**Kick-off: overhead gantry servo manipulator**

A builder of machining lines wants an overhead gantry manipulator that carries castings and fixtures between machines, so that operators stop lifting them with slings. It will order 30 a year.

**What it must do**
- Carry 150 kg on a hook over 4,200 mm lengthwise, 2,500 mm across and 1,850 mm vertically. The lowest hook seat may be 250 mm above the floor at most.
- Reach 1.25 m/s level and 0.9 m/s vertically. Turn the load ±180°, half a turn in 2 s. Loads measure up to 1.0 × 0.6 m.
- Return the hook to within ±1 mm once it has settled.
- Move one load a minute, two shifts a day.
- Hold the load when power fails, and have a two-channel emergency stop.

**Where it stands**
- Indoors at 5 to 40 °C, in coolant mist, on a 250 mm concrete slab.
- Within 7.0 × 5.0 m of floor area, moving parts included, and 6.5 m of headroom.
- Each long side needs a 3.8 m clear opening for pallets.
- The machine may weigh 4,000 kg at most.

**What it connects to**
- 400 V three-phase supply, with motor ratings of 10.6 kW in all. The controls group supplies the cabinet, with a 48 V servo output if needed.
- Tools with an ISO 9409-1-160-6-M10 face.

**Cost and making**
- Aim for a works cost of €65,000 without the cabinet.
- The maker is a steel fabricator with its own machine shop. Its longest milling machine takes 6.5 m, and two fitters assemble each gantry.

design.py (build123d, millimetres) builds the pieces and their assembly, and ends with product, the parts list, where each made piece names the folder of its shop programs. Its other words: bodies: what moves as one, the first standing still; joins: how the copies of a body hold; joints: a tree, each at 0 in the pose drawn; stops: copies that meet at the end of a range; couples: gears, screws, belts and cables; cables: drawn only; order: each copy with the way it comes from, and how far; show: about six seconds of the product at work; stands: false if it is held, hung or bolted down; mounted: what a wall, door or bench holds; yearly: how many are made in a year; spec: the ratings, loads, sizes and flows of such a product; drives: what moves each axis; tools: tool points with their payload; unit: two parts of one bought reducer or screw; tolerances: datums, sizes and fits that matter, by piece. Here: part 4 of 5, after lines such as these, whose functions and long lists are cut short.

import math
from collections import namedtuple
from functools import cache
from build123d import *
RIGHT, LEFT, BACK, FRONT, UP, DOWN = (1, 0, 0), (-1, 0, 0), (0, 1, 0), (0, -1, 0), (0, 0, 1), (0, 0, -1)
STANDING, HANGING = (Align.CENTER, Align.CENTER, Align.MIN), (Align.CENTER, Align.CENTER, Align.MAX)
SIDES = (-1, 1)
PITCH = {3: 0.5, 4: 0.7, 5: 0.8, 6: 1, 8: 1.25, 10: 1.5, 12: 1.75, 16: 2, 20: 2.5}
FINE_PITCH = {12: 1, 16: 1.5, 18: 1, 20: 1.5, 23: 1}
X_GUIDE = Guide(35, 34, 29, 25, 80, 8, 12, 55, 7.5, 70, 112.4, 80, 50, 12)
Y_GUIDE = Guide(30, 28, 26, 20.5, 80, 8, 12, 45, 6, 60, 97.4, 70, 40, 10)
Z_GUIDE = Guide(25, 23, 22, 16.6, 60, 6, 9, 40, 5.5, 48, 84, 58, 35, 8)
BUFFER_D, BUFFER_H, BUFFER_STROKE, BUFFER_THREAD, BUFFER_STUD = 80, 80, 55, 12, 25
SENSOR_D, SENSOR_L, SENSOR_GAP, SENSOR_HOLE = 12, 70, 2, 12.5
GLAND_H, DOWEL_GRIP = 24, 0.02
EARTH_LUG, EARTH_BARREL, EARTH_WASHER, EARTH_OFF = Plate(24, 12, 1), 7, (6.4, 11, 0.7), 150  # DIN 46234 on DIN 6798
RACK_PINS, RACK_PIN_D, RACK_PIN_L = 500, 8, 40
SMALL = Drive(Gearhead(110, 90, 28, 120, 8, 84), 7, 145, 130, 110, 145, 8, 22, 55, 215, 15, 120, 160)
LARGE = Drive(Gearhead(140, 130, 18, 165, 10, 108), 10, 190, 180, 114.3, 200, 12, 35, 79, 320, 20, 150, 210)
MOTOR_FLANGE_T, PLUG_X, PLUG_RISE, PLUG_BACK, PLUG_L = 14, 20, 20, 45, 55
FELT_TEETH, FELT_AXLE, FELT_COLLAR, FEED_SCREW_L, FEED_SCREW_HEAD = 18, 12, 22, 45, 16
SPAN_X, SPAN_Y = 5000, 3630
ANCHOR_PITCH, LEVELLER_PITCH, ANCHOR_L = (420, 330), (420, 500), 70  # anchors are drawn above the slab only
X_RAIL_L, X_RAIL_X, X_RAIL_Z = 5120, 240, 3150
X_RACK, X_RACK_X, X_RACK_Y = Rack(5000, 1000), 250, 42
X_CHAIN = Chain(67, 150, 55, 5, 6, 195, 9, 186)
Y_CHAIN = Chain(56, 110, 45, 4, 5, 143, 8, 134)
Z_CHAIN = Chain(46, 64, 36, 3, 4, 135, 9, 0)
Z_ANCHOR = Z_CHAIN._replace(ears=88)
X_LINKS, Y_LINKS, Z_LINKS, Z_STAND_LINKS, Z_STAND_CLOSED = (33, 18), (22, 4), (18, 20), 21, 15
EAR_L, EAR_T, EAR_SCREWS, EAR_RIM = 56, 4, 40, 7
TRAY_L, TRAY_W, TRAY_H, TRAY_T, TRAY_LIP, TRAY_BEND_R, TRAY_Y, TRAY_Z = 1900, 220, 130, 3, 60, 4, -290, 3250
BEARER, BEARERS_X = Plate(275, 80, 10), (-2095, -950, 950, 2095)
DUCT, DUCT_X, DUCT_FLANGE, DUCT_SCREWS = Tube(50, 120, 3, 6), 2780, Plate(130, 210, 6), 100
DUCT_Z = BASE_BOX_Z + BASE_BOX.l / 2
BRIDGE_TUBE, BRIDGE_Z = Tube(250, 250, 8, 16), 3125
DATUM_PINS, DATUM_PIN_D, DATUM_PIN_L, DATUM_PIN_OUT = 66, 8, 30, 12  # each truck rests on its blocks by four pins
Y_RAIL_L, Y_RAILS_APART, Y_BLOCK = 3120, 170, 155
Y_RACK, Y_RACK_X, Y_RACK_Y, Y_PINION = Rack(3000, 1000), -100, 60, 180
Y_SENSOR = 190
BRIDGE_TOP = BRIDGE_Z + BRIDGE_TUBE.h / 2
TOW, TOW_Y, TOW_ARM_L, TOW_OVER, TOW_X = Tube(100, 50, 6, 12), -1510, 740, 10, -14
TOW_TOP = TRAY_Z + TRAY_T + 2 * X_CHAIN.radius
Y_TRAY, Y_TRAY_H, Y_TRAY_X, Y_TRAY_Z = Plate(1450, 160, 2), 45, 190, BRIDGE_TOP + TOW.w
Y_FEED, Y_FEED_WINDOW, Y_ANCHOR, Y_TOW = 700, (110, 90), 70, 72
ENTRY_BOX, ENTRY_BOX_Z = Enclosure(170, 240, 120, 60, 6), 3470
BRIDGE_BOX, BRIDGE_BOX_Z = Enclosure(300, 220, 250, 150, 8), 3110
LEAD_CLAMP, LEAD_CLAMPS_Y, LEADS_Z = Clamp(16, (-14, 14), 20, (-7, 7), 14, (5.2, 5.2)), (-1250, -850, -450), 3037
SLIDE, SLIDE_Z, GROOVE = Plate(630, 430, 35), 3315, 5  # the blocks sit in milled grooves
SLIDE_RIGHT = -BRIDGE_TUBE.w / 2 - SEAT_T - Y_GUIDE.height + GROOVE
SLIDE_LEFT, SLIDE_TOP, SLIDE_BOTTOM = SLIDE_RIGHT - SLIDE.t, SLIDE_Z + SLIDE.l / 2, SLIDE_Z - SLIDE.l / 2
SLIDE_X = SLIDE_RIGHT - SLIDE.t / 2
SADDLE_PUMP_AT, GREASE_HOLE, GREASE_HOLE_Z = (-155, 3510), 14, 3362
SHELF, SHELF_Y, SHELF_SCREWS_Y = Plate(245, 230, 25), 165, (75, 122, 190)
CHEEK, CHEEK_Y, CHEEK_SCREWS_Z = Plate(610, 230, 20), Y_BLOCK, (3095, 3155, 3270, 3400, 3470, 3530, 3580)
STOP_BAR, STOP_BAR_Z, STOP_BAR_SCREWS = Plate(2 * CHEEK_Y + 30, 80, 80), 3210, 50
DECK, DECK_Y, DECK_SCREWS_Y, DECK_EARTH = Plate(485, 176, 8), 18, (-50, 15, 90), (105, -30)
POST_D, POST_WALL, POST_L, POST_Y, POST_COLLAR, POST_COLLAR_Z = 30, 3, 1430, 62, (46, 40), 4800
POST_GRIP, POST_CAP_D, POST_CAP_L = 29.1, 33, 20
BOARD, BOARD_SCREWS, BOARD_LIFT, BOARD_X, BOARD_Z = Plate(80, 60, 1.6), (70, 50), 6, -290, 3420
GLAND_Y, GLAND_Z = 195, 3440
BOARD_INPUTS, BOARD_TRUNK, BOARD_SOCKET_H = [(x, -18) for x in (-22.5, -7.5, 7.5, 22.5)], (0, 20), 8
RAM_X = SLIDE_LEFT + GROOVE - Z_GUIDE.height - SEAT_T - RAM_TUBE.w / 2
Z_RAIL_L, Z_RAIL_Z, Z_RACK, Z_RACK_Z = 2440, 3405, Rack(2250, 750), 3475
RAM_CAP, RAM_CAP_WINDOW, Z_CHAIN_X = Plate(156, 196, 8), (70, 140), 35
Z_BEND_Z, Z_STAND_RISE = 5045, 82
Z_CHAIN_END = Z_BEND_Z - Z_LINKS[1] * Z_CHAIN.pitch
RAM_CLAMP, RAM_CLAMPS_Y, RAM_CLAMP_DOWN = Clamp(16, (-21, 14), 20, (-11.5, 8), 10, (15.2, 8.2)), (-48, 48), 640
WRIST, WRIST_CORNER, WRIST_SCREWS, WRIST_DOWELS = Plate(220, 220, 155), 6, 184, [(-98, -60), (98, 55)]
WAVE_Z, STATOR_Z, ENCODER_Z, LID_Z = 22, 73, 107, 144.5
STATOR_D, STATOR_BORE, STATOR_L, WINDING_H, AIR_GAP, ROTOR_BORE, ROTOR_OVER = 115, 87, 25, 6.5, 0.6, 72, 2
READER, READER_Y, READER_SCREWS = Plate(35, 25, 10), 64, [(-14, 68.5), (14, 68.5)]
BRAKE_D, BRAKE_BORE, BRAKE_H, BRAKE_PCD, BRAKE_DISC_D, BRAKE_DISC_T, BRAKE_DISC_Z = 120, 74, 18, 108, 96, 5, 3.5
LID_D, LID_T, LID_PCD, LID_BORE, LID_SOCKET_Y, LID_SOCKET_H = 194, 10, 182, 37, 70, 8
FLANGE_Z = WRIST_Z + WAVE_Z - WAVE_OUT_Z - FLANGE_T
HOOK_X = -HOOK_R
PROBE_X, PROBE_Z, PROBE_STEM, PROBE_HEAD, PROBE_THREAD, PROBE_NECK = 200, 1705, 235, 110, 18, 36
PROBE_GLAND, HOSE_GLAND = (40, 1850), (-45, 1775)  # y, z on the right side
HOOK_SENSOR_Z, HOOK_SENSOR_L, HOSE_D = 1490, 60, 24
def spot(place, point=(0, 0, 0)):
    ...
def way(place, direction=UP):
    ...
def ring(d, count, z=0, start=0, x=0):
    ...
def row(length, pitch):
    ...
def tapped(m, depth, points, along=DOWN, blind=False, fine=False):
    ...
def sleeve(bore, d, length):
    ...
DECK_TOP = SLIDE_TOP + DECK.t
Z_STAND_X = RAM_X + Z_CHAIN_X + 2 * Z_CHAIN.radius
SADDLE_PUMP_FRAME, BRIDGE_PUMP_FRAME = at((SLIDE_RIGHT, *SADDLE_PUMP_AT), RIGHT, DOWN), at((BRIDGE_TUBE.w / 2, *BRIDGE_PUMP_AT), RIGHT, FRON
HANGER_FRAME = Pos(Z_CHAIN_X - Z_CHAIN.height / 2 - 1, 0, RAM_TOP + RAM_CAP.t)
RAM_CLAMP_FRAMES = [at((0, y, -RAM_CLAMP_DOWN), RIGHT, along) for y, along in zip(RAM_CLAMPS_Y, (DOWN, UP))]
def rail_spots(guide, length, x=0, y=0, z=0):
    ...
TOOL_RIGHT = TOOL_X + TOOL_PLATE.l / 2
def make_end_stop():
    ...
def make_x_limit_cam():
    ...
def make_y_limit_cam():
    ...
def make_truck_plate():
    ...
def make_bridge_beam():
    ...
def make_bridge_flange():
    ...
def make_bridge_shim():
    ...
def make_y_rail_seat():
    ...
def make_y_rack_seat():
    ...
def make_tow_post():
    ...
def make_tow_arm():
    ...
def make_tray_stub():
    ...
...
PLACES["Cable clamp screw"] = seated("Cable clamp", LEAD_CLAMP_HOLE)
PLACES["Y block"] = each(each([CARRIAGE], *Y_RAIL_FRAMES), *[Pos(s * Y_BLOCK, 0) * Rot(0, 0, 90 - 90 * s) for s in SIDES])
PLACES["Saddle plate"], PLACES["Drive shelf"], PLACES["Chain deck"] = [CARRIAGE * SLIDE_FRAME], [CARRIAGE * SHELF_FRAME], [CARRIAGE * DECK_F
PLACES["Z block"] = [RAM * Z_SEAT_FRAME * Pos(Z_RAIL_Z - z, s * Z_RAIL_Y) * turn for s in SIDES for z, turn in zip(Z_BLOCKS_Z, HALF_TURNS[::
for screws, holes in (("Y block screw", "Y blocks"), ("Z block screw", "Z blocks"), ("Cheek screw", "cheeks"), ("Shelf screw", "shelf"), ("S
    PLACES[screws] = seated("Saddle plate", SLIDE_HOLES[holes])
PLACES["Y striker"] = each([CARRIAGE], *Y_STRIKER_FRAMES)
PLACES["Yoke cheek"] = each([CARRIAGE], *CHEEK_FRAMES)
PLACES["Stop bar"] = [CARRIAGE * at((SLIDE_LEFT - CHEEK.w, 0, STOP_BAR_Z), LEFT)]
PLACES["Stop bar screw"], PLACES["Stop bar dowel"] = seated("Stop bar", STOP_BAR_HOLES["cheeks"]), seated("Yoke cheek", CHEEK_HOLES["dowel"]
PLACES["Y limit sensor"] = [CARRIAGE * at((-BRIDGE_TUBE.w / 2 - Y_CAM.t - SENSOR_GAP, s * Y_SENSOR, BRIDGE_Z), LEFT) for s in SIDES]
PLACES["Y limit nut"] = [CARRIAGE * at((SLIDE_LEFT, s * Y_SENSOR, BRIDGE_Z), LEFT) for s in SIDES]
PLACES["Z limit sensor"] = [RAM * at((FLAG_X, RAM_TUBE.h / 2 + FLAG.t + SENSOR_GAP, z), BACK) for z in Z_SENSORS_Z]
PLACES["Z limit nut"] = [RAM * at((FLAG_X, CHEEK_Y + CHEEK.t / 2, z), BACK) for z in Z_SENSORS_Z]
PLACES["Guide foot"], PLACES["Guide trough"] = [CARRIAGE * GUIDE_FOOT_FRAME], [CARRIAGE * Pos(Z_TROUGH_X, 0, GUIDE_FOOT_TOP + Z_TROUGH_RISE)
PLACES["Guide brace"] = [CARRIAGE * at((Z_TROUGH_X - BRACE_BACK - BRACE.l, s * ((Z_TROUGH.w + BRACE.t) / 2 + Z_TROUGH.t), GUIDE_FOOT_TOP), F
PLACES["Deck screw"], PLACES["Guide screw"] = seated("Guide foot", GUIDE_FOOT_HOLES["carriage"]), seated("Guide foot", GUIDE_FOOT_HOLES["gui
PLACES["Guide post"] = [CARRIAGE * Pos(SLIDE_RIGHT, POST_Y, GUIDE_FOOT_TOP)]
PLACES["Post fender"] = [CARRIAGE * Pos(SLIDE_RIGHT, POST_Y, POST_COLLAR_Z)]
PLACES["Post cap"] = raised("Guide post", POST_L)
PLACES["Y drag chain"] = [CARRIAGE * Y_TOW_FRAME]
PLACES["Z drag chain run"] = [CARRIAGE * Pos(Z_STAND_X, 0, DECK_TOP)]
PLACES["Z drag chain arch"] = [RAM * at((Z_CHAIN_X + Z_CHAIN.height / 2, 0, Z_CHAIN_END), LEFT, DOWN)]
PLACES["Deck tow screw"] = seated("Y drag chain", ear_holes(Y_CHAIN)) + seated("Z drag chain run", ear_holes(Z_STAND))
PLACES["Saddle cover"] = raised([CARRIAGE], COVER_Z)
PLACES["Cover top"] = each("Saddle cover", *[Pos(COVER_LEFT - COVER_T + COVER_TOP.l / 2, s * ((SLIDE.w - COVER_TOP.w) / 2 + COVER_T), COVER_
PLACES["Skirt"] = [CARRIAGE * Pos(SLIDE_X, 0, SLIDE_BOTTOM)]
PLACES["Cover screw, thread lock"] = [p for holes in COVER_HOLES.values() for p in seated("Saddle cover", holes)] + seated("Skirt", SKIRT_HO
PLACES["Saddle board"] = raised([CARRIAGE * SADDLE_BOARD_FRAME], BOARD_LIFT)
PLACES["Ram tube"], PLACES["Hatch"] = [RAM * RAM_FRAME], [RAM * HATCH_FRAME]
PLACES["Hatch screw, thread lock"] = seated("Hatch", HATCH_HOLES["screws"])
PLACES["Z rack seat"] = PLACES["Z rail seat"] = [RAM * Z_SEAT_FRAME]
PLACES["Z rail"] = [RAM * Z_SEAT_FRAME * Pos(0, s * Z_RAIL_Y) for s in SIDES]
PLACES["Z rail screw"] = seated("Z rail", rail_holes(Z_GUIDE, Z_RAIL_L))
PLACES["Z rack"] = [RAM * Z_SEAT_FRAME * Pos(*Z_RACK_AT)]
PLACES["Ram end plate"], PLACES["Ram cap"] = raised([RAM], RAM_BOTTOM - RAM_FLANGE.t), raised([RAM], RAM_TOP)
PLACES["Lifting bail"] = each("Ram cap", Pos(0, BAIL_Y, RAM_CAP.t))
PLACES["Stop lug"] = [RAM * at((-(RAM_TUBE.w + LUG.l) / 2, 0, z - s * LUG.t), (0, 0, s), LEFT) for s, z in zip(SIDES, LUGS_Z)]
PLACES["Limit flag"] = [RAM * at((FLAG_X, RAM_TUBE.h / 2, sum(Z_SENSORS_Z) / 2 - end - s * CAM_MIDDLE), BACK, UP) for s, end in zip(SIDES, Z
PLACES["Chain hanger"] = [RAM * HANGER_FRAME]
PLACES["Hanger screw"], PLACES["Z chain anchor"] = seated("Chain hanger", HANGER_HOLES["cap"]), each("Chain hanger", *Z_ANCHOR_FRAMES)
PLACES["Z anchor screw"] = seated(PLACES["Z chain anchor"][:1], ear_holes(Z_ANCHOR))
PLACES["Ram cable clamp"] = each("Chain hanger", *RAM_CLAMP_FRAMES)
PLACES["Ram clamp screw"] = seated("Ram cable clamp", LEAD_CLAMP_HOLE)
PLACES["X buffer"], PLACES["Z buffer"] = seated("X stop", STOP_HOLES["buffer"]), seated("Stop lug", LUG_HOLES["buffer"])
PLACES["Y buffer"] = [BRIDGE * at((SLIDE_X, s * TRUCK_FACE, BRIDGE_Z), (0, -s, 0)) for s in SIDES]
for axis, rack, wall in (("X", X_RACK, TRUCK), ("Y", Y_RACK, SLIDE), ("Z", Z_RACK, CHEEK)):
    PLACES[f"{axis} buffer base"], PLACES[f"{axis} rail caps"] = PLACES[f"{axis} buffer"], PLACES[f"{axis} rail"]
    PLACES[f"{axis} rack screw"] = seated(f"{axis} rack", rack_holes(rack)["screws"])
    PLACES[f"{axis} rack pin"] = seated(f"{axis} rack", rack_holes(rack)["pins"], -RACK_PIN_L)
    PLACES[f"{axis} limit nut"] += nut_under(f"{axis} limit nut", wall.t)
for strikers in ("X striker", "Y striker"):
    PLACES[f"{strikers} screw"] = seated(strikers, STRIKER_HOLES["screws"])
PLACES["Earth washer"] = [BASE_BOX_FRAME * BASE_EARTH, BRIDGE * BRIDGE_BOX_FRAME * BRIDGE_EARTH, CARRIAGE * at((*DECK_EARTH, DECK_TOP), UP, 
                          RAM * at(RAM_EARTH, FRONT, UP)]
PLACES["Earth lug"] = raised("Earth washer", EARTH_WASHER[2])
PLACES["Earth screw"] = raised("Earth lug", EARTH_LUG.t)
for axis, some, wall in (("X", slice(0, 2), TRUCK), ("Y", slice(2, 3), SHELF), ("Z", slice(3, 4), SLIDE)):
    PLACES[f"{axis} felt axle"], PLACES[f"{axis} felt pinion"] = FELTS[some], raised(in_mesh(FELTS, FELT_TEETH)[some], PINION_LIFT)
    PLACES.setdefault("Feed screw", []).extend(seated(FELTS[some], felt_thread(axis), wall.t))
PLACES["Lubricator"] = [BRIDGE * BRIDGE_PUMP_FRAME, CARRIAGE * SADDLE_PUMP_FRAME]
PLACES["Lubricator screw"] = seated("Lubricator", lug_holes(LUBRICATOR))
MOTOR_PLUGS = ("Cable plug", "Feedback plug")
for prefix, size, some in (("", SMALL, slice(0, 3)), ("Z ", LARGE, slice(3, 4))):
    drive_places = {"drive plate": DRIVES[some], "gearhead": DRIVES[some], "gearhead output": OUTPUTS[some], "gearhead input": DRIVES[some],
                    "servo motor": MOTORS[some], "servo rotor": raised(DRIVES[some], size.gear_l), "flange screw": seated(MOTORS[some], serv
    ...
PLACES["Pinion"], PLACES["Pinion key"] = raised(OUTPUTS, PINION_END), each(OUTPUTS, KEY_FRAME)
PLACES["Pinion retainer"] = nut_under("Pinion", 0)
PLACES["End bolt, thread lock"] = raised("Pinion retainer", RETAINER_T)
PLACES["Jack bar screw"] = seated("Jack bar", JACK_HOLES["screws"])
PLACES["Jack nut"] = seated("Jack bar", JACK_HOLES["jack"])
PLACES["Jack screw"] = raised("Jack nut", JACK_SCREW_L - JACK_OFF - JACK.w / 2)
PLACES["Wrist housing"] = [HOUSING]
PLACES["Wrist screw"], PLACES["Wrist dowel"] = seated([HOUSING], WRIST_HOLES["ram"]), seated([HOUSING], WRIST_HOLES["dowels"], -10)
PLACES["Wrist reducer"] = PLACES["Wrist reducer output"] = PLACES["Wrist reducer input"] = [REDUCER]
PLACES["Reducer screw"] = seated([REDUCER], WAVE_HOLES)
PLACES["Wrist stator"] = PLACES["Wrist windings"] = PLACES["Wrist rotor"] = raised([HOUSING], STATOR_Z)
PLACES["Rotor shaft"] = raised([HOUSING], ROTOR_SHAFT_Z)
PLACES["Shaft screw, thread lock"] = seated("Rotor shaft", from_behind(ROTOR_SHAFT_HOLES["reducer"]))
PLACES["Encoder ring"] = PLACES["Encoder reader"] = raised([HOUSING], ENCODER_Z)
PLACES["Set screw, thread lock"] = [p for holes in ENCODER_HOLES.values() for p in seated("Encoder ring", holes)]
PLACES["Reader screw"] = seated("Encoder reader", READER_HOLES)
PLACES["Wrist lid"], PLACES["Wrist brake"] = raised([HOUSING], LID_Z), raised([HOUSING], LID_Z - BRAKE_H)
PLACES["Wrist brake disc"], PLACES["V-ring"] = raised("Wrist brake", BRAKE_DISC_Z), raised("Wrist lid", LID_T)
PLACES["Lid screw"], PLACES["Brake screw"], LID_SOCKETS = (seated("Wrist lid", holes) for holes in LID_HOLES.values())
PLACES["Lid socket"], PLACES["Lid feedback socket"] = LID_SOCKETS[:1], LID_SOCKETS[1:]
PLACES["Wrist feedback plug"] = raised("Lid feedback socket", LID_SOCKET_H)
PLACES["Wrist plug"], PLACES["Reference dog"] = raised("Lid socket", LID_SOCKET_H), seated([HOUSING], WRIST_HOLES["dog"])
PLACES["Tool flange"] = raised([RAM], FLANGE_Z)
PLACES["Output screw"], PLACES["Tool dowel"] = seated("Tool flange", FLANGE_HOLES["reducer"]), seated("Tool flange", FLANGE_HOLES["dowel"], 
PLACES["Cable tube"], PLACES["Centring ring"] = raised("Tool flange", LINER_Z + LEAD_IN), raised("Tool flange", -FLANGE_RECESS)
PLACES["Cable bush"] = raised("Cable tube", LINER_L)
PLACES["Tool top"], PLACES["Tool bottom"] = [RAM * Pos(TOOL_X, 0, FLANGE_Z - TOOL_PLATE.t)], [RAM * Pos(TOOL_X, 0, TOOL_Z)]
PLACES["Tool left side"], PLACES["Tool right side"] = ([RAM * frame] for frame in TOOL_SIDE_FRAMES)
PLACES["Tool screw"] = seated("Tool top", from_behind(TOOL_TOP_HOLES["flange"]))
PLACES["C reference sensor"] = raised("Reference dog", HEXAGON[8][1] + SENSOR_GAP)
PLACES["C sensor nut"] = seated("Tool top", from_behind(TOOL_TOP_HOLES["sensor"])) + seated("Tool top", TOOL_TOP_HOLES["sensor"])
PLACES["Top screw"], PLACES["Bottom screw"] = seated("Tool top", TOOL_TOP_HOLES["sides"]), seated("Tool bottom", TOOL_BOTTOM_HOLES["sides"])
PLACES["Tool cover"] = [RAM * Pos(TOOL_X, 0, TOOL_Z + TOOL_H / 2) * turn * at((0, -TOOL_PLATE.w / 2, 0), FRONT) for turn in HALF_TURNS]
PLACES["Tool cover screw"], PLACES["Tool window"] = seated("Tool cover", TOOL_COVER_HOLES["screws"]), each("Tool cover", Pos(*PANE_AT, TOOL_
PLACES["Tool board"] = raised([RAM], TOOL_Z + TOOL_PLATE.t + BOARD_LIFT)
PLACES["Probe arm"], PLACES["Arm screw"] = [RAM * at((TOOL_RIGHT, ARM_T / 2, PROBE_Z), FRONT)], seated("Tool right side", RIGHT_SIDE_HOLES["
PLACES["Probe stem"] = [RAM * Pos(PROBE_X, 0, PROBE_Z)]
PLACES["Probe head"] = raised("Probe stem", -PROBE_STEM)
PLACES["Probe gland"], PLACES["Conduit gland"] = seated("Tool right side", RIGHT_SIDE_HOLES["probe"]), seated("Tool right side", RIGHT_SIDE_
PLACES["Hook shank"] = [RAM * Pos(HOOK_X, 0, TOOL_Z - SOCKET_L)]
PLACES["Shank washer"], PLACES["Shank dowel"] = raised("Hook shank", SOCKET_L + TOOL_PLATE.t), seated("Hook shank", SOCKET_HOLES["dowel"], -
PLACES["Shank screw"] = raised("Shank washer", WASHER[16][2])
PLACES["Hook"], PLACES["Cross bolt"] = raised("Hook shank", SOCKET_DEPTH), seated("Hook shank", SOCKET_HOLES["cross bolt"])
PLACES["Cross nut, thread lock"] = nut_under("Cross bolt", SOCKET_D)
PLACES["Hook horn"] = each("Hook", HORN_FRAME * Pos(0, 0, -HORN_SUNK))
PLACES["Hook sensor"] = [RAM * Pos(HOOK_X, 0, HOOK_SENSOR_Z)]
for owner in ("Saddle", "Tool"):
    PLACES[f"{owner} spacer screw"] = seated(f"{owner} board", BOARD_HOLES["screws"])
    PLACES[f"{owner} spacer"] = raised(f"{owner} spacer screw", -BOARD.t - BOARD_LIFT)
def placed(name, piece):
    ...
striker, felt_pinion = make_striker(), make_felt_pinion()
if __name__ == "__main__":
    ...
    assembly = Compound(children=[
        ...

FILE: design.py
        *placed("X limit nut", make_nut(12, 6)),  # X limit nut
        *placed("X stop", make_end_stop()),  # X stop
        *placed("X limit cam", make_x_limit_cam()),  # X limit cam
        *placed("X striker", striker),  # X striker
        *placed("X striker screw", make_cap_screw(10, 50)),  # X striker screw
        *placed("X block screw", make_cap_screw(8, 30)),  # X block screw
        *placed("X drag chain", make_x_chain()),  # X drag chain
        *placed("X tow screw", make_cap_screw(6, 12)),  # X tow screw
        *placed("X chain anchor", make_chain_anchor(X_CHAIN)),  # X chain anchor
        *placed("X anchor screw", make_cap_screw(6, 16)),  # X anchor screw
        *placed("X anchor nut", make_nut(6)),  # X anchor nut
        *placed("Truck plate", make_truck_plate()),  # Truck plate
        *placed("Datum pin", make_pin(DATUM_PIN_D, DATUM_PIN_L)),  # Datum pin
        *placed("Bridge beam", make_bridge_beam()),  # Bridge beam
        *placed("Bridge flange", make_bridge_flange()),  # Bridge flange
        *placed("Bridge shim", make_bridge_shim()),  # Bridge shim
        *placed("Bridge washer", make_washer(16)),  # Bridge washer
        *placed("Bridge bolt", make_hexagon_bolt(16, 45)),  # Bridge bolt
        *placed("Bridge dowel", make_pin(10, 40)),  # Bridge dowel
        *placed("Y rail seat", make_y_rail_seat()),  # Y rail seat
        *placed("Y rack seat", make_y_rack_seat()),  # Y rack seat
        *placed("Tow post", make_tow_post()),  # Tow post
        *placed("Tow arm", make_tow_arm()),  # Tow arm
        *placed("Tray stub", make_tray_stub()),  # Tray stub
        *placed("Y tray", make_y_tray()),  # Y tray
        *placed("Y feed tray", make_y_feed_tray()),  # Y feed tray
        *placed("Y tray screw, thread lock", make_cap_screw(6, 12)),  # Y tray screw, thread lock
        *placed("Entry terminal box", make_terminal_box(ENTRY_BOX)),  # Entry terminal box
        *placed("Bridge terminal box", make_terminal_box(BRIDGE_BOX)),  # Bridge terminal box
        *placed("Entry box screw", make_cap_screw(6, 12)),  # Entry box screw
        *placed("Box screw", make_cap_screw(8, 12)),  # Box screw
        *placed("Cable clamp", make_lead_clamp(LEAD_CLAMP)),  # Cable clamp
        *placed("Cable clamp screw", make_cap_screw(5, 30)),  # Cable clamp screw
        *placed("Earth washer", sleeve(*EARTH_WASHER)),  # Earth washer
        *placed("Earth lug", make_earth_lug()),  # Earth lug
        *placed("Earth screw", make_cap_screw(6, 8)),  # Earth screw
        *placed("Y rail", make_rail(Y_GUIDE, Y_RAIL_L)),  # Y rail
        *placed("Y rail screw", make_cap_screw(8, 25)),  # Y rail screw
        *placed("Y rail caps", make_rail_caps(Y_GUIDE, Y_RAIL_L)),  # Y rail caps
        *placed("Y block", make_block(Y_GUIDE)),  # Y block
        *placed("Y rack", make_rack(Y_RACK)),  # Y rack
        *placed("Y rack screw", make_cap_screw(8, 30)),  # Y rack screw
        *placed("Y rack pin", make_pin(RACK_PIN_D, RACK_PIN_L)),  # Y rack pin
        *placed("Y felt axle", make_felt_axle("Y")),  # Y felt axle
        *placed("Y felt pinion", felt_pinion),  # Y felt pinion
        *placed("Y buffer base", make_buffer_base()),  # Y buffer base
        *placed("Y buffer", make_buffer()),  # Y buffer
        *placed("Y limit sensor", make_limit_sensor()),  # Y limit sensor
        *placed("Y limit nut", make_nut(12, 6)),  # Y limit nut
        *placed("Y limit cam", make_y_limit_cam()),  # Y limit cam
        *placed("Y striker", striker),  # Y striker
        *placed("Y striker screw", make_cap_screw(10, 50)),  # Y striker screw
        *placed("Y block screw", make_cap_screw(8, 25)),  # Y block screw
        *placed("Y drag chain", make_y_chain()),  # Y drag chain
        *placed("Y chain anchor", make_chain_anchor(Y_CHAIN)),  # Y chain anchor
        *placed("Y anchor screw", make_cap_screw(6, 16)),  # Y anchor screw
        *placed("Y anchor nut", make_nut(6)),  # Y anchor nut
        *placed("Saddle plate", make_saddle_plate()),  # Saddle plate
        *placed("Drive shelf", make_drive_shelf()),  # Drive shelf
        *placed("Shelf screw", make_cap_screw(10, 40)),  # Shelf screw
        *placed("Yoke cheek", make_yoke_cheek()),  # Yoke cheek
        *placed("Cheek screw", make_cap_screw(10, 40)),  # Cheek screw
        *placed("Stop bar", make_stop_bar()),  # Stop bar
        *placed("Stop bar screw", make_cap_screw(10, 90)),  # Stop bar screw
        *placed("Stop bar dowel", make_pin(10, 40)),  # Stop bar dowel
        *placed("Chain deck", make_chain_deck()),  # Chain deck
        *placed("Deck screw", make_cap_screw(8, 35)),  # Deck screw
        *placed("Deck tow screw", make_cap_screw(6, 12)),  # Deck tow screw
        *placed("Guide foot", make_guide_foot()),  # Guide foot
        *placed("Guide brace", make_guide_brace()),  # Guide brace
        *placed("Guide trough", make_guide_trough()),  # Guide trough
        *placed("Guide screw", make_cap_screw(6, 16)),  # Guide screw
        *placed("Guide post", make_guide_post()),  # Guide post
        *placed("Post fender", sleeve(POST_GRIP, *POST_COLLAR)),  # Post fender
        *placed("Post cap", make_post_cap()),  # Post cap
        *placed("Saddle cover", make_saddle_cover()),  # Saddle cover
        *placed("Cover top", make_cover_top()),  # Cover top
        *placed("Skirt", make_skirt()),  # Skirt
        *placed("Cover screw, thread lock", make_cap_screw(6, 12)),  # Cover screw, thread lock
        *placed("Saddle board", make_junction_board()),  # Saddle board
        *placed("Saddle spacer", sleeve(3.2, 6, BOARD_LIFT)),  # Saddle spacer
        *placed("Saddle spacer screw", make_cap_screw(3, 16)),  # Saddle spacer screw
        *placed("Saddle gland", make_gland(16, 8.5)),  # Saddle gland
        *placed("Z rail", make_rail(Z_GUIDE, Z_RAIL_L)),  # Z rail
        *placed("Z rail screw", make_cap_screw(6, 25)),  # Z rail screw
        *placed("Z rail caps", make_rail_caps(Z_GUIDE, Z_RAIL_L)),  # Z rail caps
        *placed("Z block", make_block(Z_GUIDE)),  # Z block
        *placed("Z rack", make_rack(Z_RACK)),  # Z rack
        *placed("Z rack screw", make_cap_screw(8, 30)),  # Z rack screw
        *placed("Z rack pin", make_pin(RACK_PIN_D, RACK_PIN_L)),  # Z rack pin
        *placed("Z felt axle", make_felt_axle("Z")),  # Z felt axle
        *placed("Z felt pinion", felt_pinion),  # Z felt pinion
        *placed("Z buffer base", make_buffer_base()),  # Z buffer base
        *placed("Z buffer", make_buffer()),  # Z buffer
        *placed("Z limit sensor", make_limit_sensor()),  # Z limit sensor
        *placed("Z limit nut", make_nut(12, 6)),  # Z limit nut
        *placed("Z block screw", make_cap_screw(6, 25)),  # Z block screw
        *placed("Z drag chain run", make_z_chain_run()),  # Z drag chain run
        *placed("Z drag chain arch", make_z_chain_arch()),  # Z drag chain arch
        *placed("Ram tube", make_ram_tube()),  # Ram tube
        *placed("Z rack seat", make_z_rack_seat()),  # Z rack seat
        *placed("Z rail seat", make_z_rail_seat()),  # Z rail seat
        *placed("Ram end plate", make_ram_end_plate()),  # Ram end plate
        *placed("Ram cap", make_ram_cap()),  # Ram cap
        *placed("Chain hanger", make_chain_hanger()),  # Chain hanger
        *placed("Hanger screw", make_cap_screw(8, 12)),  # Hanger screw
        *placed("Z chain anchor", make_chain_anchor(Z_ANCHOR)),  # Z chain anchor
        *placed("Z anchor screw", make_cap_screw(6, 10)),  # Z anchor screw
        *placed("Ram cable clamp", make_lead_clamp(RAM_CLAMP)),  # Ram cable clamp
        *placed("Ram clamp screw", make_cap_screw(5, 25)),  # Ram clamp screw
        *placed("Lifting bail", make_lifting_bail()),  # Lifting bail
        *placed("Stop lug", make_stop_lug()),  # Stop lug
        *placed("Limit flag", make_limit_flag()),  # Limit flag
        *placed("Hatch", make_hatch()),  # Hatch

        *placed("Hatch screw, thread lock", make_cap_screw(5, 10)),  # Hatch screw, thread lock
        *placed("Drive plate", make_drive_plate()),  # Drive plate
        *placed("Gearhead", make_gearhead_case(SMALL)),  # Gearhead
        *placed("Gearhead output", make_gearhead_output(SMALL)),  # Gearhead output
        *placed("Gearhead input", make_gearhead_input(SMALL)),  # Gearhead input
        *placed("Hub screw", make_cap_screw(5, 16)),  # Hub screw
        *placed("Servo motor", make_servo_case(SMALL)),  # Servo motor
        *placed("Servo rotor", make_servo_rotor(SMALL)),  # Servo rotor
        *placed("Flange screw", make_cap_screw(8, 30)),  # Flange screw
        *placed("Pilot screw", make_cap_screw(8, 20)),  # Pilot screw
        *placed("Slot washer", make_washer(10)),  # Slot washer
        *placed("Slot screw", make_cap_screw(10, 35)),  # Slot screw
        *placed("Z drive plate", make_z_drive_plate()),  # Z drive plate
        *placed("Z gearhead", make_gearhead_case(LARGE)),  # Z gearhead
        *placed("Z gearhead output", make_gearhead_output(LARGE)),  # Z gearhead output
        *placed("Z gearhead input", make_gearhead_input(LARGE)),  # Z gearhead input
        *placed("Z hub screw", make_cap_screw(5, 16)),  # Z hub screw
        *placed("Z servo motor", make_servo_case(LARGE)),  # Z servo motor
        *placed("Z servo rotor", make_servo_rotor(LARGE)),  # Z servo rotor
        *placed("Z flange screw", make_cap_screw(12, 35)),  # Z flange screw
        *placed("Z pilot screw", make_cap_screw(10, 25)),  # Z pilot screw
        *placed("Z slot washer", make_washer(10)),  # Z slot washer
        *placed("Z slot screw", make_cap_screw(10, 50)),  # Z slot screw
        *placed("Pinion", make_pinion()),  # Pinion
        *placed("Pinion key", make_key()),  # Pinion key
        *placed("Pinion retainer", make_pinion_retainer()),  # Pinion retainer
        *placed("End bolt, thread lock", make_hexagon_bolt(12, 30)),  # End bolt, thread lock
        *placed("Jack bar", make_jack_bar()),  # Jack bar
        *placed("Jack bar screw", make_cap_screw(8, 40)),  # Jack bar screw
        *placed("Jack screw", make_hexagon_bolt(8, 45)),  # Jack screw
        *placed("Jack nut", make_nut(8)),  # Jack nut
        *placed("Cable plug", make_servo_plug()),  # Cable plug
        *placed("Feedback plug", make_servo_plug()),  # Feedback plug
        *placed("Feed screw", make_feed_screw()),  # Feed screw
        *placed("Lubricator", make_lubricator()),  # Lubricator
        *placed("Lubricator screw", make_cap_screw(6, 16)),  # Lubricator screw
        *placed("Wrist housing", make_wrist_housing()),  # Wrist housing
        *placed("Wrist screw", make_cap_screw(12, 150)),  # Wrist screw
        *placed("Wrist dowel", make_pin(8, 24)),  # Wrist dowel
        *placed("Wrist reducer", make_reducer_housing()),  # Wrist reducer
        *placed("Wrist reducer output", make_reducer_output()),  # Wrist reducer output
        *placed("Wrist reducer input", make_reducer_input()),  # Wrist reducer input
        *placed("Reducer screw", make_cap_screw(6, 30)),  # Reducer screw
        *placed("Wrist stator", make_stator_stack()),  # Wrist stator
        *placed("Wrist windings", make_stator_windings()),  # Wrist windings
        *placed("Wrist rotor", make_magnet_rotor()),  # Wrist rotor
        *placed("Rotor shaft", make_rotor_shaft()),  # Rotor shaft
        *placed("Shaft screw, thread lock", make_cap_screw(4, 10)),  # Shaft screw, thread lock
        *placed("Encoder ring", make_encoder_ring()),  # Encoder ring
        *placed("Encoder reader", make_encoder_reader()),  # Encoder reader
        *placed("Set screw, thread lock", make_pin(4, 8, HANGING)),  # Set screw, thread lock
        *placed("Reader screw", make_cap_screw(3, 16)),  # Reader screw
        *placed("Wrist brake", make_wrist_brake()),  # Wrist brake
        *placed("Wrist brake disc", make_brake_disc()),  # Wrist brake disc
        *placed("Brake screw", make_cap_screw(5, 20)),  # Brake screw
        *placed("Wrist lid", make_wrist_lid()),  # Wrist lid
        *placed("Lid screw", make_cap_screw(4, 16)),  # Lid screw
        *placed("Lid socket", make_lid_socket()),  # Lid socket
        *placed("Lid feedback socket", make_lid_socket()),  # Lid feedback socket
        *placed("Wrist plug", make_servo_plug()),  # Wrist plug
        *placed("Wrist feedback plug", make_servo_plug()),  # Wrist feedback plug
        *placed("Reference dog", make_hexagon_bolt(8, 16)),  # Reference dog
        *placed("Tool flange", make_tool_flange()),  # Tool flange
        *placed("Output screw", make_cap_screw(6, 20)),  # Output screw
        *placed("Cable tube", make_cable_tube()),  # Cable tube
        *placed("V-ring", make_v_ring()),  # V-ring
        *placed("Cable bush", make_cable_bush()),  # Cable bush
        *placed("Centring ring", make_centring_ring()),  # Centring ring
        *placed("Tool dowel", make_pin(10, 24)),  # Tool dowel
        *placed("Tool top", make_tool_top()),  # Tool top
        *placed("Tool screw", make_cap_screw(10, 35)),  # Tool screw
        *placed("C reference sensor", make_limit_sensor()),  # C reference sensor
        *placed("C sensor nut", make_nut(12, 6)),  # C sensor nut
        *placed("Tool left side", make_tool_left_side()),  # Tool left side
        *placed("Tool right side", make_tool_right_side()),  # Tool right side
        *placed("Top screw", make_cap_screw(8, 35)),  # Top screw
        *placed("Tool bottom", make_tool_bottom()),  # Tool bottom
        *placed("Bottom screw", make_cap_screw(8, 35)),  # Bottom screw
        *placed("Tool cover", make_tool_cover()),  # Tool cover
        *placed("Tool cover screw", make_cap_screw(6, 12)),  # Tool cover screw
        *placed("Tool window", make_tool_window()),  # Tool window
        *placed("Tool board", make_junction_board()),  # Tool board
        *placed("Tool spacer", sleeve(3.2, 6, BOARD_LIFT)),  # Tool spacer
        *placed("Tool spacer screw", make_cap_screw(3, 16)),  # Tool spacer screw
        *placed("Probe arm", make_probe_arm()),  # Probe arm
        *placed("Arm screw", make_cap_screw(8, 30)),  # Arm screw
        *placed("Probe stem", make_probe_stem()),  # Probe stem
        *placed("Probe head", make_probe_head()),  # Probe head
        *placed("Probe gland", make_gland(16, 8.5)),  # Probe gland
        *placed("Conduit gland", make_gland(20, 13)),  # Conduit gland
        *placed("Hook shank", make_hook_shank()),  # Hook shank
        *placed("Shank washer", make_washer(16)),  # Shank washer
        *placed("Shank screw", make_cap_screw(16, 45)),  # Shank screw
        *placed("Shank dowel", make_pin(6, 20)),  # Shank dowel
        *placed("Hook", make_hook()),  # Hook
        *placed("Hook horn", make_hook_horn()),  # Hook horn
        *placed("Cross bolt", make_cap_screw(10, 80)),  # Cross bolt
        *placed("Cross nut, thread lock", make_nut(10)),  # Cross nut, thread lock
        *placed("Hook sensor", make_hook_sensor()),  # Hook sensor
    ])


# ================================================================ cables
def route(d, finish, *corners):
    """A cable along corners (body, point), with bends of 3.2 diameters, or of the radius that follows the point."""
    points = [Vector(corner[1]) for corner in corners]
    ways = [(b - a).normalized() for a, b in zip(points, points[1:])]
    through = [(corners[0][0], points[0], ways[0])]
    for corner, point, before, after in zip(corners[1:], points[1:], ways, ways[1:]):
        back = (corner[2] if len(corner) > 2 else 3.2 * d) * math.tan(math.radians(before.get_angle(after)) / 2)
        through += [(corner[0], point - before * back, before), (corner[0], point + after * back, after)]
    through.append((corners[-1][0], points[-1], ways[-1]))
    kept = through[:1] + [b for a, b in zip(through, through[1:]) if (b[1] - a[1]).length > 0.5]
    return {"d": d, "finish": finish, "through": [[body, [round(v, 2) for v in point], [round(v, 4) for v in heading]] for body, point, heading in kept]}


def loop(d, finish, body, frame, points, start, end):
    """A conduit that hangs in a smooth curve through points."""
    points = [Vector(spot(frame, p)) for p in points]
    ways = [Vector(start), *((c - b).normalized() + (b - a).normalized() for a, b, c in zip(points, points[1:], points[2:])), Vector(end)]
    return {"d": d, "finish": finish, "through": [[body, list(p), [round(v, 4) for v in w.normalized()]] for p, w in zip(points, ways)]}


def on(body, frame, *points):
    return [(body, spot(frame, p[:3]), *p[3:]) for p in points]


POWER, FEEDBACK, SIGNAL, EARTH, GREASE = "#222222 rubber", "#2e2e30 rubber", "#3a3a3a rubber", "green-yellow plastic", "#c9c4b0 plastic"


def x_chain_cables():
    """Connector box, duct, tray, X chain, entry box: five power cables over five feedback cables, the signal trunk and the earth lead."""
    low, high, bend = TRAY_Z + TRAY_T + X_CHAIN.height / 2, TOW_TOP + X_CHAIN.height / 2, TOW_X - X_LINKS[1] * X_CHAIN.pitch
    floor = TRAY_Z + TRAY_T + 13.5  # between the two layers, where they lie in the trough
    lanes = [(d, POWER, u, 9) for d, u in zip((12, 12, 15, 12, 15), row(85, 17))] + [(*kind, u, -9) for kind, u in zip([(8, FEEDBACK)] * 5 + [(8, SIGNAL), (6, EARTH)], row(84, 12))]
    for d, finish, across, layer in lanes:
        y, r, drop = TRAY_Y - SPAN_Y / 2 + across, X_CHAIN.radius - layer, TOW.w - layer
        yield route(d, finish, ("frame", (DUCT_X + layer, y, DUCT_Z)), ("frame", (DUCT_X + layer, y, low + layer), 38 + layer),
                    ("frame", (DUCT_X - 100, y, low + layer)), ("frame", (DUCT_X - 300, y, floor + layer)), ("frame", (BEARERS_X[-1], y, floor + layer)),
                    *on("bridge", BRIDGE, (bend - r, y, low + layer, r), (bend - r, y, high - layer, r), (drop, y, high - layer, 57 - layer),
                        (drop, y, ENTRY_BOX_Z + across, 85 - across), (drop, TOW_Y - TOW.h / 2 - ENTRY_BOX.t, ENTRY_BOX_Z + across)))


def plug_end(k, frame):
    """k counts motor by motor: power, then feedback."""
    return spot(frame.inverse() * PLACES[MOTOR_PLUGS[k % 2]][k // 2], (0, 0, PLUG_L))


def bridge_cables():
    side = BRIDGE_TUBE.w / 2 + BRIDGE_BOX.t
    yield loop(60, "#6f7173 plastic", "bridge", BRIDGE, [(ENTRY_BOX.w / 2, TOW_Y - TOW.h / 2 - ENTRY_BOX.t / 2, ENTRY_BOX_Z), (560, -1520, 3470), (820, -1170, 3420),
                                                         (860, -650, 3260), (760, -200, 3120), (side, 0, BRIDGE_BOX_Z)], RIGHT, LEFT)
    for k, (d, finish) in enumerate([(12, POWER), (8, FEEDBACK)] * 2):
        x, y, z = plug_end(k, BRIDGE)
        s, inlet = math.copysign(1, y), z - 110
        yield route(d, finish, *on("bridge", BRIDGE, (x - 30, s * BRIDGE_BOX.l / 2, inlet), (x - 30, s * 350, inlet, 200), (x, y - s * 200, z, 200), (x, y, z)))
    for k, sensor in enumerate(PLACES["X limit sensor"]):
        x, y, z = spot(BRIDGE.inverse() * sensor, (0, 0, SENSOR_L))
        wall, under, inlet = BRIDGE_TUBE.w / 2 + LEAD_CLAMP.off, BRIDGE_Z - BRIDGE_TUBE.h / 2 - 6, LEADS_Z + LEAD_CLAMP.lanes[k]
        round_beam = [(x, y + 20, under), (wall, y + 20, under), (wall, y + 120, inlet)] if x < 0 else [(wall, y + 20, inlet)]
        yield route(5, SIGNAL, *on("bridge", BRIDGE, (x, y, z), (x, y + 20, z), *round_beam, (wall, -BRIDGE_BOX.l / 2, inlet)))


def y_chain_way(across, layer=0):
    """Bridge box, feed window, Y chain: the corners up to the chain's moving end."""
    x, r, outlet, riser = Y_TRAY_X + across, Y_CHAIN.radius - layer, BRIDGE_BOX_Z - layer, Y_FEED + layer
    low, bend = Y_TRAY_Z + Y_TRAY.t + Y_CHAIN.height / 2 + layer, Y_TOW - Y_LINKS[1] * Y_CHAIN.pitch - r
    return (on("bridge", BRIDGE, (x, BRIDGE_BOX.l / 2, outlet), (x, riser, outlet, 90 + layer), (x, riser, low, 48 + layer))
            + on("carriage", CARRIAGE, (x, bend, low, r), (x, bend, low + 2 * r, r)))


def board_plug(board, frame, point, above=0):
    return spot(frame.inverse() * PLACES[board][0], (*point, BOARD.t + BOARD_SOCKET_H + above))


def into_lug(body, k):
    return on(body, PLACES["Earth lug"][k], (2 * EARTH_LUG.l, 0, EARTH_LEAD_Z), (EARTH_LUG.l, 0, EARTH_LEAD_Z))

def carriage_cables():
    level = DECK_TOP + Y_CHAIN.height / 2
    for k, d, finish, across in ((4, 12, POWER, 14), (5, 8, FEEDBACK, 3)):
        x, y, z = plug_end(k, CARRIAGE)
        yield route(d, finish, *y_chain_way(across), *on("carriage", CARRIAGE, (Y_TRAY_X + across, y, level), (Y_TRAY_X + across, y, z + 50), (x, y, z + 50), (x, y, z)))
    for k, d, finish, across, wide in ((6, 15, POWER, 29, 30), (7, 8, FEEDBACK, 42, 0)):
        x, y, z = plug_end(k, CARRIAGE)
        out, turn = x + 55 + wide, y + 30 + wide
        yield route(d, finish, *y_chain_way(across), *on("carriage", CARRIAGE, (Y_TRAY_X + across, turn, level), (out, turn, level), (out, y, z), (x, y, z)))
    across, behind, down, outside = -6, SHELF_Y + SHELF.w / 2, SLIDE_RIGHT + 55, SLIDE.w / 2 - 8
    yield route(8, SIGNAL, *y_chain_way(across), *on("carriage", CARRIAGE, (Y_TRAY_X + across, behind, level), (down, behind, level), (down, behind, GLAND_Z), (down, GLAND_Y, GLAND_Z),
                                                     (SLIDE_LEFT - 8, GLAND_Y, GLAND_Z), (BOARD_X + 32, outside, GLAND_Z), (BOARD_X, outside, GLAND_Z),
                                                     board_plug("Saddle board", CARRIAGE, BOARD_TRUNK)))
    into_plugs = [on("ram", plug, (0, 0, PLUG_L + 150), (0, 0, PLUG_L)) for plug in PLACES["Wrist plug"] + PLACES["Wrist feedback plug"]]
    into_tool = on("ram", HOUSING, (0, 0, WRIST.t + 200)) + on("tool", RAM, (0, 0, FLANGE_Z - 60), *[board_plug("Tool board", RAM, BOARD_TRUNK, h) for h in (60, 0)])
    # The wrist's power cable takes the widest turn on the deck, and rises there to pass over the three thin ones.
    ends = [(15, POWER, -19, 0, 14, -17, into_plugs[0]), (8, SIGNAL, -42, 0, 0, -4, into_tool), (6, EARTH, -35, 11, 0, 6, into_lug("ram", 3)), (8, FEEDBACK, -32, 0, 0, 17, into_plugs[1])]
    grips = sorted(spot(HANGER_FRAME * clamp, (0, lane, RAM_CLAMP.off)) for clamp in RAM_CLAMP_FRAMES for lane in RAM_CLAMP.lanes)
    for (d, finish, across, layer, rise, lane, last), grip in zip(ends, grips):
        r, crown = across + 72, Z_BEND_Z + Z_CHAIN.radius
        x, y, z = Y_TRAY_X + across, Y_TOW + 40 + r, level - layer
        yield route(d, finish, *y_chain_way(across, layer), *on("carriage", CARRIAGE, (x, y, z, r), (x - 2 * r, y, z + rise, r), (x - 2 * r, lane, z + rise), (Z_STAND_X, lane, z + rise)),
                    *on("chain arch", CARRIAGE, (Z_STAND_X, lane, crown, Z_CHAIN.radius), (RAM_X + Z_CHAIN_X, lane, crown, Z_CHAIN.radius)),
                    *on("ram", RAM, (Z_CHAIN_X, lane, Z_CHAIN_END - EAR_L)), *on("ram", RAM * Pos(*grip), (0, 0, 2 * RAM_CLAMP.l), (0, 0, -2 * RAM_CLAMP.l)), *last)
    round_bar, inside = SLIDE_LEFT - CHEEK.w - STOP_BAR.t - 6, CHEEK_Y + CHEEK.t
    detour = [(BOARD_X, -Y_SENSOR, STOP_BAR_Z), (round_bar, -Y_SENSOR, STOP_BAR_Z), (round_bar, inside + 10, STOP_BAR_Z), (BOARD_X, inside + 10, STOP_BAR_Z)]
    for sensor, plug, straight, via in zip(PLACES["Y limit sensor"][::-1] + PLACES["Z limit sensor"], BOARD_INPUTS, (30, 30, 20, 20), ([], detour, [], [])):
        tail, out = (spot(CARRIAGE.inverse() * sensor, (0, 0, SENSOR_L + h)) for h in (0, straight))
        x, _, z = socket = board_plug("Saddle board", CARRIAGE, plug)
        below = [(x, outside, z - 100)] if out[2] < z - 100 else []
        yield route(5, SIGNAL, *on("carriage", CARRIAGE, tail, out, *via, *below, (x, outside, z), socket))


def grease_lines():
    """4 mm tube from the bridge's lubricator to the X felt pinions, and from the carriage's to the Z blocks and the Z and Y felt pinions."""
    wall, high = BRIDGE_TUBE.w / 2 + 6, BRIDGE_TOP - 20
    for s, outlet, screw in zip(SIDES, OUTLET_FRAMES[::-4], PLACES["Feed screw"]):
        start, turn = (spot(BRIDGE_PUMP_FRAME * outlet, (0, 0, h)) for h in (0, 60 - 30 * s))
        port, before = (spot(BRIDGE.inverse() * screw, (0, 0, FEED_SCREW_HEAD + h)) for h in (0, 40))
        yield route(4, GREASE, *on("bridge", BRIDGE, start, turn, (wall, turn[1], high), (wall, before[1] - s * 100, high), before, port))
    ports = each("Z block", nipple(Z_GUIDE)) + raised(PLACES["Feed screw"][:1:-1], FEED_SCREW_HEAD)
    for outlet, port in zip(OUTLET_FRAMES, ports):
        start, (x, y, z), facing = spot(SADDLE_PUMP_FRAME * outlet), spot(CARRIAGE.inverse() * port), way(port)[2]
        level = GREASE_HOLE_Z - 2.2 * facing if x < SLIDE_X else z + 30 * facing
        yield route(4, GREASE, *on("carriage", CARRIAGE, start, (*start[:2], level), (start[0], y, level), *[(x, y, level)] * (level != z), (x, y, z)))


def wrist_leads():
    """Under the lid: motor and brake to the power socket, the reader to the feedback socket."""
    y, level = -LID_SOCKET_Y, LID_Z - BRAKE_H + 4
    coils = STATOR_Z + STATOR_L + WINDING_H / 2
    for x in (-3, 0, 3):
        yield route(2.6, POWER, *on("ram", HOUSING, (x, 3 - STATOR_D / 2, coils), (x, y, coils), (x, y, LID_Z)))
    yield route(3, POWER, *on("ram", HOUSING, *[ring(d, 1, level, -45)[0] for d in (BRAKE_D, BRAKE_D + 32)], (21, y - 4, level), (7, y, level), (7, y, LID_Z)))
    yield route(5, FEEDBACK, *on("ram", HOUSING, (0, -y, ENCODER_Z + READER.t), (0, -y, LID_Z)))


def earth_leads():
    """From the boxes' earth terminals to the frame, the bridge and the carriage."""
    for k, body in enumerate(("frame", "bridge")):
        yield route(6, EARTH, *on(body, PLACES["Earth lug"][k], (EARTH_OFF, 0, 30), (EARTH_OFF - 40, 0, 30)), *into_lug(body, k))
    across, layer = -43, 11
    x, turn, level = DECK_EARTH[0], Y_TOW + 60, DECK_TOP + Y_CHAIN.height / 2 - layer
    yield route(6, EARTH, *y_chain_way(across, layer), *on("carriage", CARRIAGE, (Y_TRAY_X + across, turn, level), (x, turn, level), (x, Y_TOW, level)), *into_lug("carriage", 2))


def tool_cables():
    home, probe, hook = ([board_plug("Tool board", RAM, plug, h) for h in (22, 0)] for plug in BOARD_INPUTS[1:])
    yield route(5, SIGNAL, *on("tool", PLACES["C reference sensor"][0], (0, 0, SENSOR_L), (0, 0, SENSOR_L + 30)), *on("tool", RAM, *home))
    yield route(5, SIGNAL, *on("tool", RAM, (PROBE_X, 0, PROBE_Z + PROBE_NECK), (PROBE_X, 0, PROBE_Z + 60), (TOOL_RIGHT + 45, *PROBE_GLAND), (probe[0][0], *PROBE_GLAND), *probe))
    yield route(6, SIGNAL, *on("tool", RAM, (TOOL_RIGHT + GLAND_H, *HOSE_GLAND), (hook[0][0] + 45, *HOSE_GLAND), (*hook[0][:2], HOSE_GLAND[1]), hook[1]))
    coil = [(TOOL_RIGHT + GLAND_H, *HOSE_GLAND), (172, -75, 1690), (150, -75, 1480), (85, -75, 1345), (-50, -72, 1310), (-185, -68, 1365), (-222, -62, 1475), (-105, -55, 1560),
            (20, -48, 1520), (55, -44, 1425), (-5, -40, 1340), (-110, -38, 1328), (-215, -20, 1400), (HOOK_X - HOOK_SENSOR_L, 0, HOOK_SENSOR_Z)]
    yield loop(HOSE_D, "black rubber", "tool", RAM, coil, RIGHT, RIGHT)


# ================================================================ the product
S235, S355, DC01, C45, AL6061, AL5052 = "mild steel S235", "structural steel S355", "steel DC01", "steel C45", "aluminium 6061-T6", "aluminium 5052-H32"
ORANGE, BLACK, CHARCOAL, PUTTY, CHAIN_BLACK = "#ee6f1e paint", "#1c1c1e paint", "#2b2c2e paint", "#a69c8c paint", "#262628 plastic"
SILVER, BRIGHT, GROUND, BLACKENED, ANODISED = "aluminium", "steel", "ground steel", "blackened steel", "black anodised aluminium"


def made(folder, material, finish):
    return {"folder": folder, "material": material, "finish": finish}


def standard(name, finish=BLACKENED):
    return {"bought": name, "finish": finish}


def unit(name, material, finish, grams, threads=None):
    return {"bought": name, "material": material, "finish": finish, "grams": grams, **({"threads": threads} if threads else {})}


def rack_set(rack):
    return unit(f"helical rack, module 3, 29 x 29, hardened and ground, {rack.total // rack.l} lengths of {rack.l}", "steel C45", "grey steel", 5.6 * rack.total)


def cap_set(guide, length):
    count = len(rail_spots(guide, length))
    return unit(f"closing caps for profile rail {guide.size}, set of {count}", "acetal (POM)", "#6d7072 plastic", round(0.08 * guide.screw * count))


def felt_axle(axis):
    name = f"felt lubricating pinion, module 3, {FELT_TEETH} helical teeth, on a drilled axle {FELT_REACH[axis]} long"
    return unit(name, "steel", "zinc steel", 2 * FELT_REACH[axis] - 30, female(felt_thread(axis)))


def female(*tables):
    return [{"male": False, "d": h.d, "pitch": h.pitch, "from": p, "to": tuple(Vector(p) + Vector(h.along) * h.depth)} for h in tables for p in h.points]


def male(d, start, end, fine=False):
    return {"male": True, "d": d, "pitch": (FINE_PITCH if fine else PITCH)[d], "from": start, "to": end}


X_RAIL_SET = f"profile rail and carriage 35, standard, {X_RAIL_L} long, 49.5 kN"
Y_RAIL_SET = f"profile rail and carriage 30, standard, {Y_RAIL_L} long, 38.7 kN"
Z_RAIL_SET = f"profile rail and carriage 25, standard, {Z_RAIL_L} long, 26.5 kN"
SMALL_GEARHEAD = f"planetary gearbox size 100, {SMALL.ratio} to 1, 180 N m, sealed"
LARGE_GEARHEAD = f"planetary gearbox size 140, {LARGE.ratio} to 1, 450 N m, 14 kN radial, sealed"
SMALL_SERVO = "AC servo motor 130, 400 V 1.5 kW, 4.8 N m, 3000 rpm, with absolute encoder and 24 V brake 9 N m"
LARGE_SERVO = "AC servo motor 180, 400 V 5.5 kW, 17.5 N m, 3000 rpm, with absolute encoder and 24 V brake 32 N m"
WAVE_UNIT = "strain wave reducer, hollow unit 40 with crossed roller bearing and raised output pilot, 50 to 1, 137 N m, bore 46"  # its bearing takes 849 N m of tilt
WRIST_MOTOR = "frameless torque motor 115 x 25, bore 72, 4.3 N m"
WRIST_BRAKE = "hollow spring-applied brake 120 x 18, bore 70, 24 V 15 W, 5 N m"
WRIST_ENCODER = "magnetic encoder ring and reader 102, bore 70, absolute multiturn"
Z_CHAIN_SET = "drag chain 36 x 64, pitch 46, R135, standing, with strain relief"
CONNECTOR_BOX = ("connector box 300 x 240 x 200, IP65, with five 8-pole M23 power sockets 630 V 30 A (the 48 V one keyed apart), seven screened 17-pole M23 signal sockets, "
                 "terminals, earth stud and emergency stop 2 NC")
PROBE = "ultrasonic distance sensor 24 V PNP on a stem"
BUFFER_BASE = unit(f"cellular polyurethane crane buffer 80 x 80, 900 J over {BUFFER_STROKE} mm, 40 kN, stud M12 x 25", "zinc steel", "zinc steel", 100,
                   [male(BUFFER_THREAD, (0, 0, 0), (0, 0, -BUFFER_STUD))])
BUFFER = unit(BUFFER_BASE["bought"], "polyurethane rubber", "black rubber", 220)
# Power and feedback have different inserts, so that neither plug goes into the other's socket
PLUG_THREAD = female(tapped(23, 10.5, [(0, 0, 0)], UP, fine=True))
PLUG = unit("keyed circular plug M23, 8-pole power insert, 630 V 30 A", "zinc", "nickel", 90, PLUG_THREAD)
FEEDBACK_PLUG = unit("keyed circular plug M23, screened 17-pole signal insert, 125 V 3.6 A", "zinc", "nickel", 90, PLUG_THREAD)
LID_SOCKET_THREADS = [male(20, (0, 0, 0), (0, 0, -LID_T), True), male(23, (0, 0, LID_SOCKET_H), (0, 0, LID_SOCKET_H + 10), True)]
LIMIT_SENSOR = unit("inductive proximity sensor M12 x 1, range 4 mm, 24 V PNP, normally closed", "brass", "nickel", 30, [male(SENSOR_D, (0, 0, 0), (0, 0, SENSOR_L), True)])
GLAND = unit("cable gland M16 x 1.5, cable 4.5 to 10 mm, nylon", "PA6", "black plastic", 8, [male(16, (0, 0, 0), (0, 0, -9), True)])
SPACER = unit("round spacer M3 x 6, bore 3.2, outside 6, nylon", "PA6", "white plastic", 0.14)

PIECES = {
    "Foot plate": made("foot_plate", S235, ORANGE),
    "Levelling pad": made("levelling_pad", S235, BLACKENED),
    "Levelling screw": standard("ISO4017 M20x60"),
    "Levelling nut": standard("ISO4032 M20"),
    "Grout bed": unit("epoxy machine grout, poured", "epoxy resin with mineral filler", "#3a3835 paint", 8600),
    "Anchor stud": unit("bonded anchor M20 x 240, class 8.8, set 170 deep in the slab", "steel", BLACKENED, 170,
                        [male(20, (0, 0, 0), (0, 0, -ANCHOR_L))]),  # drawn and weighed above the slab only
    "Anchor washer": standard("ISO7089 M20"),
    "Anchor nut": standard("ISO4032 M20"),
    "Column face": made("column_face", S235, ORANGE),
    "Column side": made("column_side", S235, ORANGE),
    "Cap plate": made("cap_plate", S235, ORANGE),
    "Joint plate": made("joint_plate", S235, ORANGE),
    "Upper rib": made("upper_rib", S235, ORANGE),
    "Lower rib": made("lower_rib", S235, ORANGE),
    "Foot rib": made("foot_rib", S235, ORANGE),
    "Box plate": made("box_plate", S235, ORANGE),
    "Joint washer": standard("ISO7089 M20"),
    "Joint bolt": standard("ISO4017 M20x40"),
    "Runway": made("runway", S355, ORANGE),
    "Left X seat": made("left_x_seat", S235, BRIGHT),
    "Middle X seat": made("middle_x_seat", S235, BRIGHT),
    "Right X seat": made("right_x_seat", S235, BRIGHT),
    "Runway pad": made("runway_pad", S235, ORANGE),
    "Sole bar": made("sole_bar", S235, ORANGE),
    "Runway end plate": made("runway_end_plate", S235, BLACK),
    "Hole cap": unit("push-in cap for a 40 mm hole", "LDPE", "black plastic", 6),

    "Tray web": made("tray_web", S235, ORANGE),
    "Tray bearer": made("tray_bearer", S235, ORANGE),
    "Tray side": made("tray_side", AL5052, SILVER),
    "Middle trough": made("middle_trough", AL5052, SILVER),
    "Feed trough": made("feed_trough", AL5052, SILVER),
    "Tray screw": standard("ISO4762 M6x12"),
    "Cable duct": made("cable_duct", S235, PUTTY),
    "Duct flange": made("duct_flange", S235, PUTTY),
    "Duct screw": standard("ISO4762 M6x16"),
    "Duct nut": standard("ISO4032 M6"),
    "Connector box": unit(CONNECTOR_BOX, "steel", "light grey paint", 7000, female(BASE_BOX_HOLES)),
    "Emergency stop button": unit(CONNECTOR_BOX, "PA6", "red plastic", 80),
    "Connector box screw": standard("ISO4762 M8x12"),
    "X rail": unit(X_RAIL_SET, "bearing steel", GROUND, 32200),
    "X rail screw": standard("ISO4762 M8x30"),
    "X rail caps": cap_set(X_GUIDE, X_RAIL_L),
    "X block": unit(X_RAIL_SET, "bearing steel", GROUND, 1450, female(block_holes(X_GUIDE))),
    "X rack": rack_set(X_RACK),
    "X rack screw": standard("ISO4762 M8x30"),
    "X rack pin": standard("ISO2338 8x40"),
    "X felt axle": felt_axle("X"),
    "X felt pinion": unit(felt_axle("X")["bought"], "felt", "#8a8478 plastic", 30),
    "X buffer base": BUFFER_BASE,
    "X buffer": BUFFER,
    "X limit sensor": LIMIT_SENSOR,
    "X limit nut": standard("ISO4035 M12x1", "nickel"),
    "X stop": made("end_stop", S235, BLACK),
    "X limit cam": made("x_limit_cam", S235, ORANGE),
    "X striker": made("striker", S235, BLACKENED),
    "X striker screw": standard("ISO4762 M10x50"),
    "X block screw": standard("ISO4762 M8x30"),
    "X drag chain": unit("drag chain 55 x 150, pitch 67, R195, 60 links, with strain relief", "PA6-GF30", CHAIN_BLACK, 9000),
    "X tow screw": standard("ISO4762 M6x12"),
    "X chain anchor": unit("end bracket for drag chain 55 x 150", "PA6-GF30", CHAIN_BLACK, 22),
    "X anchor screw": standard("ISO4762 M6x16"),
    "X anchor nut": standard("ISO4032 M6"),
    "Truck plate": made("truck_plate", S355, BLACK),
    "Datum pin": standard("ISO2338 8x30"),
    "Bridge beam": made("bridge_beam", S355, ORANGE),
    "Bridge flange": made("bridge_flange", S235, ORANGE),
    "Bridge shim": made("bridge_shim", S235, BLACKENED),
    "Bridge washer": standard("ISO7089 M16"),
    "Bridge bolt": standard("ISO4017 M16x45"),
    "Bridge dowel": standard("ISO2338 10x40"),
    "Y rail seat": made("y_rail_seat", S235, BRIGHT),
    "Y rack seat": made("y_rack_seat", S235, BRIGHT),
    "Tow post": made("tow_post", S235, ORANGE),
    "Tow arm": made("tow_arm", S235, ORANGE),
    "Tray stub": made("tray_stub", S235, ORANGE),
    "Y tray": made("y_tray", DC01, BLACK),
    "Y feed tray": made("y_feed_tray", DC01, BLACK),
    "Y tray screw, thread lock": standard("ISO4762 M6x12"),
    "Entry terminal box": unit("terminal box 170 x 240 x 120, IP65, with terminals and cable entry grommets", "aluminium", BLACK, 2500),
    "Bridge terminal box": unit("terminal box 300 x 220 x 250, IP65, with terminals and cable entry grommets", "aluminium", BLACK, 5000),
    "Entry box screw": standard("ISO4762 M6x12"),
    "Box screw": standard("ISO4762 M8x12"),
    "Cable clamp": unit("twin cable clamp for 5 mm leads", "PA6", "black plastic", 8),
    "Cable clamp screw": standard("ISO4762 M5x30"),
    "Earth washer": unit("serrated lock washer DIN6798 A 6.4", "spring steel", "zinc steel", 0.35),
    "Earth lug": unit("ring cable lug DIN46234, M6, 10 mm2", "tinned copper", "tin", 3),
    "Earth screw": standard("ISO4762 M6x8"),
    "Y rail": unit(Y_RAIL_SET, "bearing steel", GROUND, 13900),
    "Y rail screw": standard("ISO4762 M8x25"),
    "Y rail caps": cap_set(Y_GUIDE, Y_RAIL_L),
    "Y block": unit(Y_RAIL_SET, "bearing steel", GROUND, 880, female(block_holes(Y_GUIDE))),
    "Y rack": rack_set(Y_RACK),
    "Y rack screw": standard("ISO4762 M8x30"),
    "Y rack pin": standard("ISO2338 8x40"),
    "Y felt axle": felt_axle("Y"),
    "Y felt pinion": unit(felt_axle("Y")["bought"], "felt", "#8a8478 plastic", 30),
    "Y buffer base": BUFFER_BASE,
    "Y buffer": BUFFER,
    "Y limit sensor": LIMIT_SENSOR,
    "Y limit nut": standard("ISO4035 M12x1", "nickel"),
    "Y limit cam": made("y_limit_cam", S235, ORANGE),
    "Y striker": made("striker", S235, BLACKENED),
    "Y striker screw": standard("ISO4762 M10x50"),
    "Y block screw": standard("ISO4762 M8x25"),
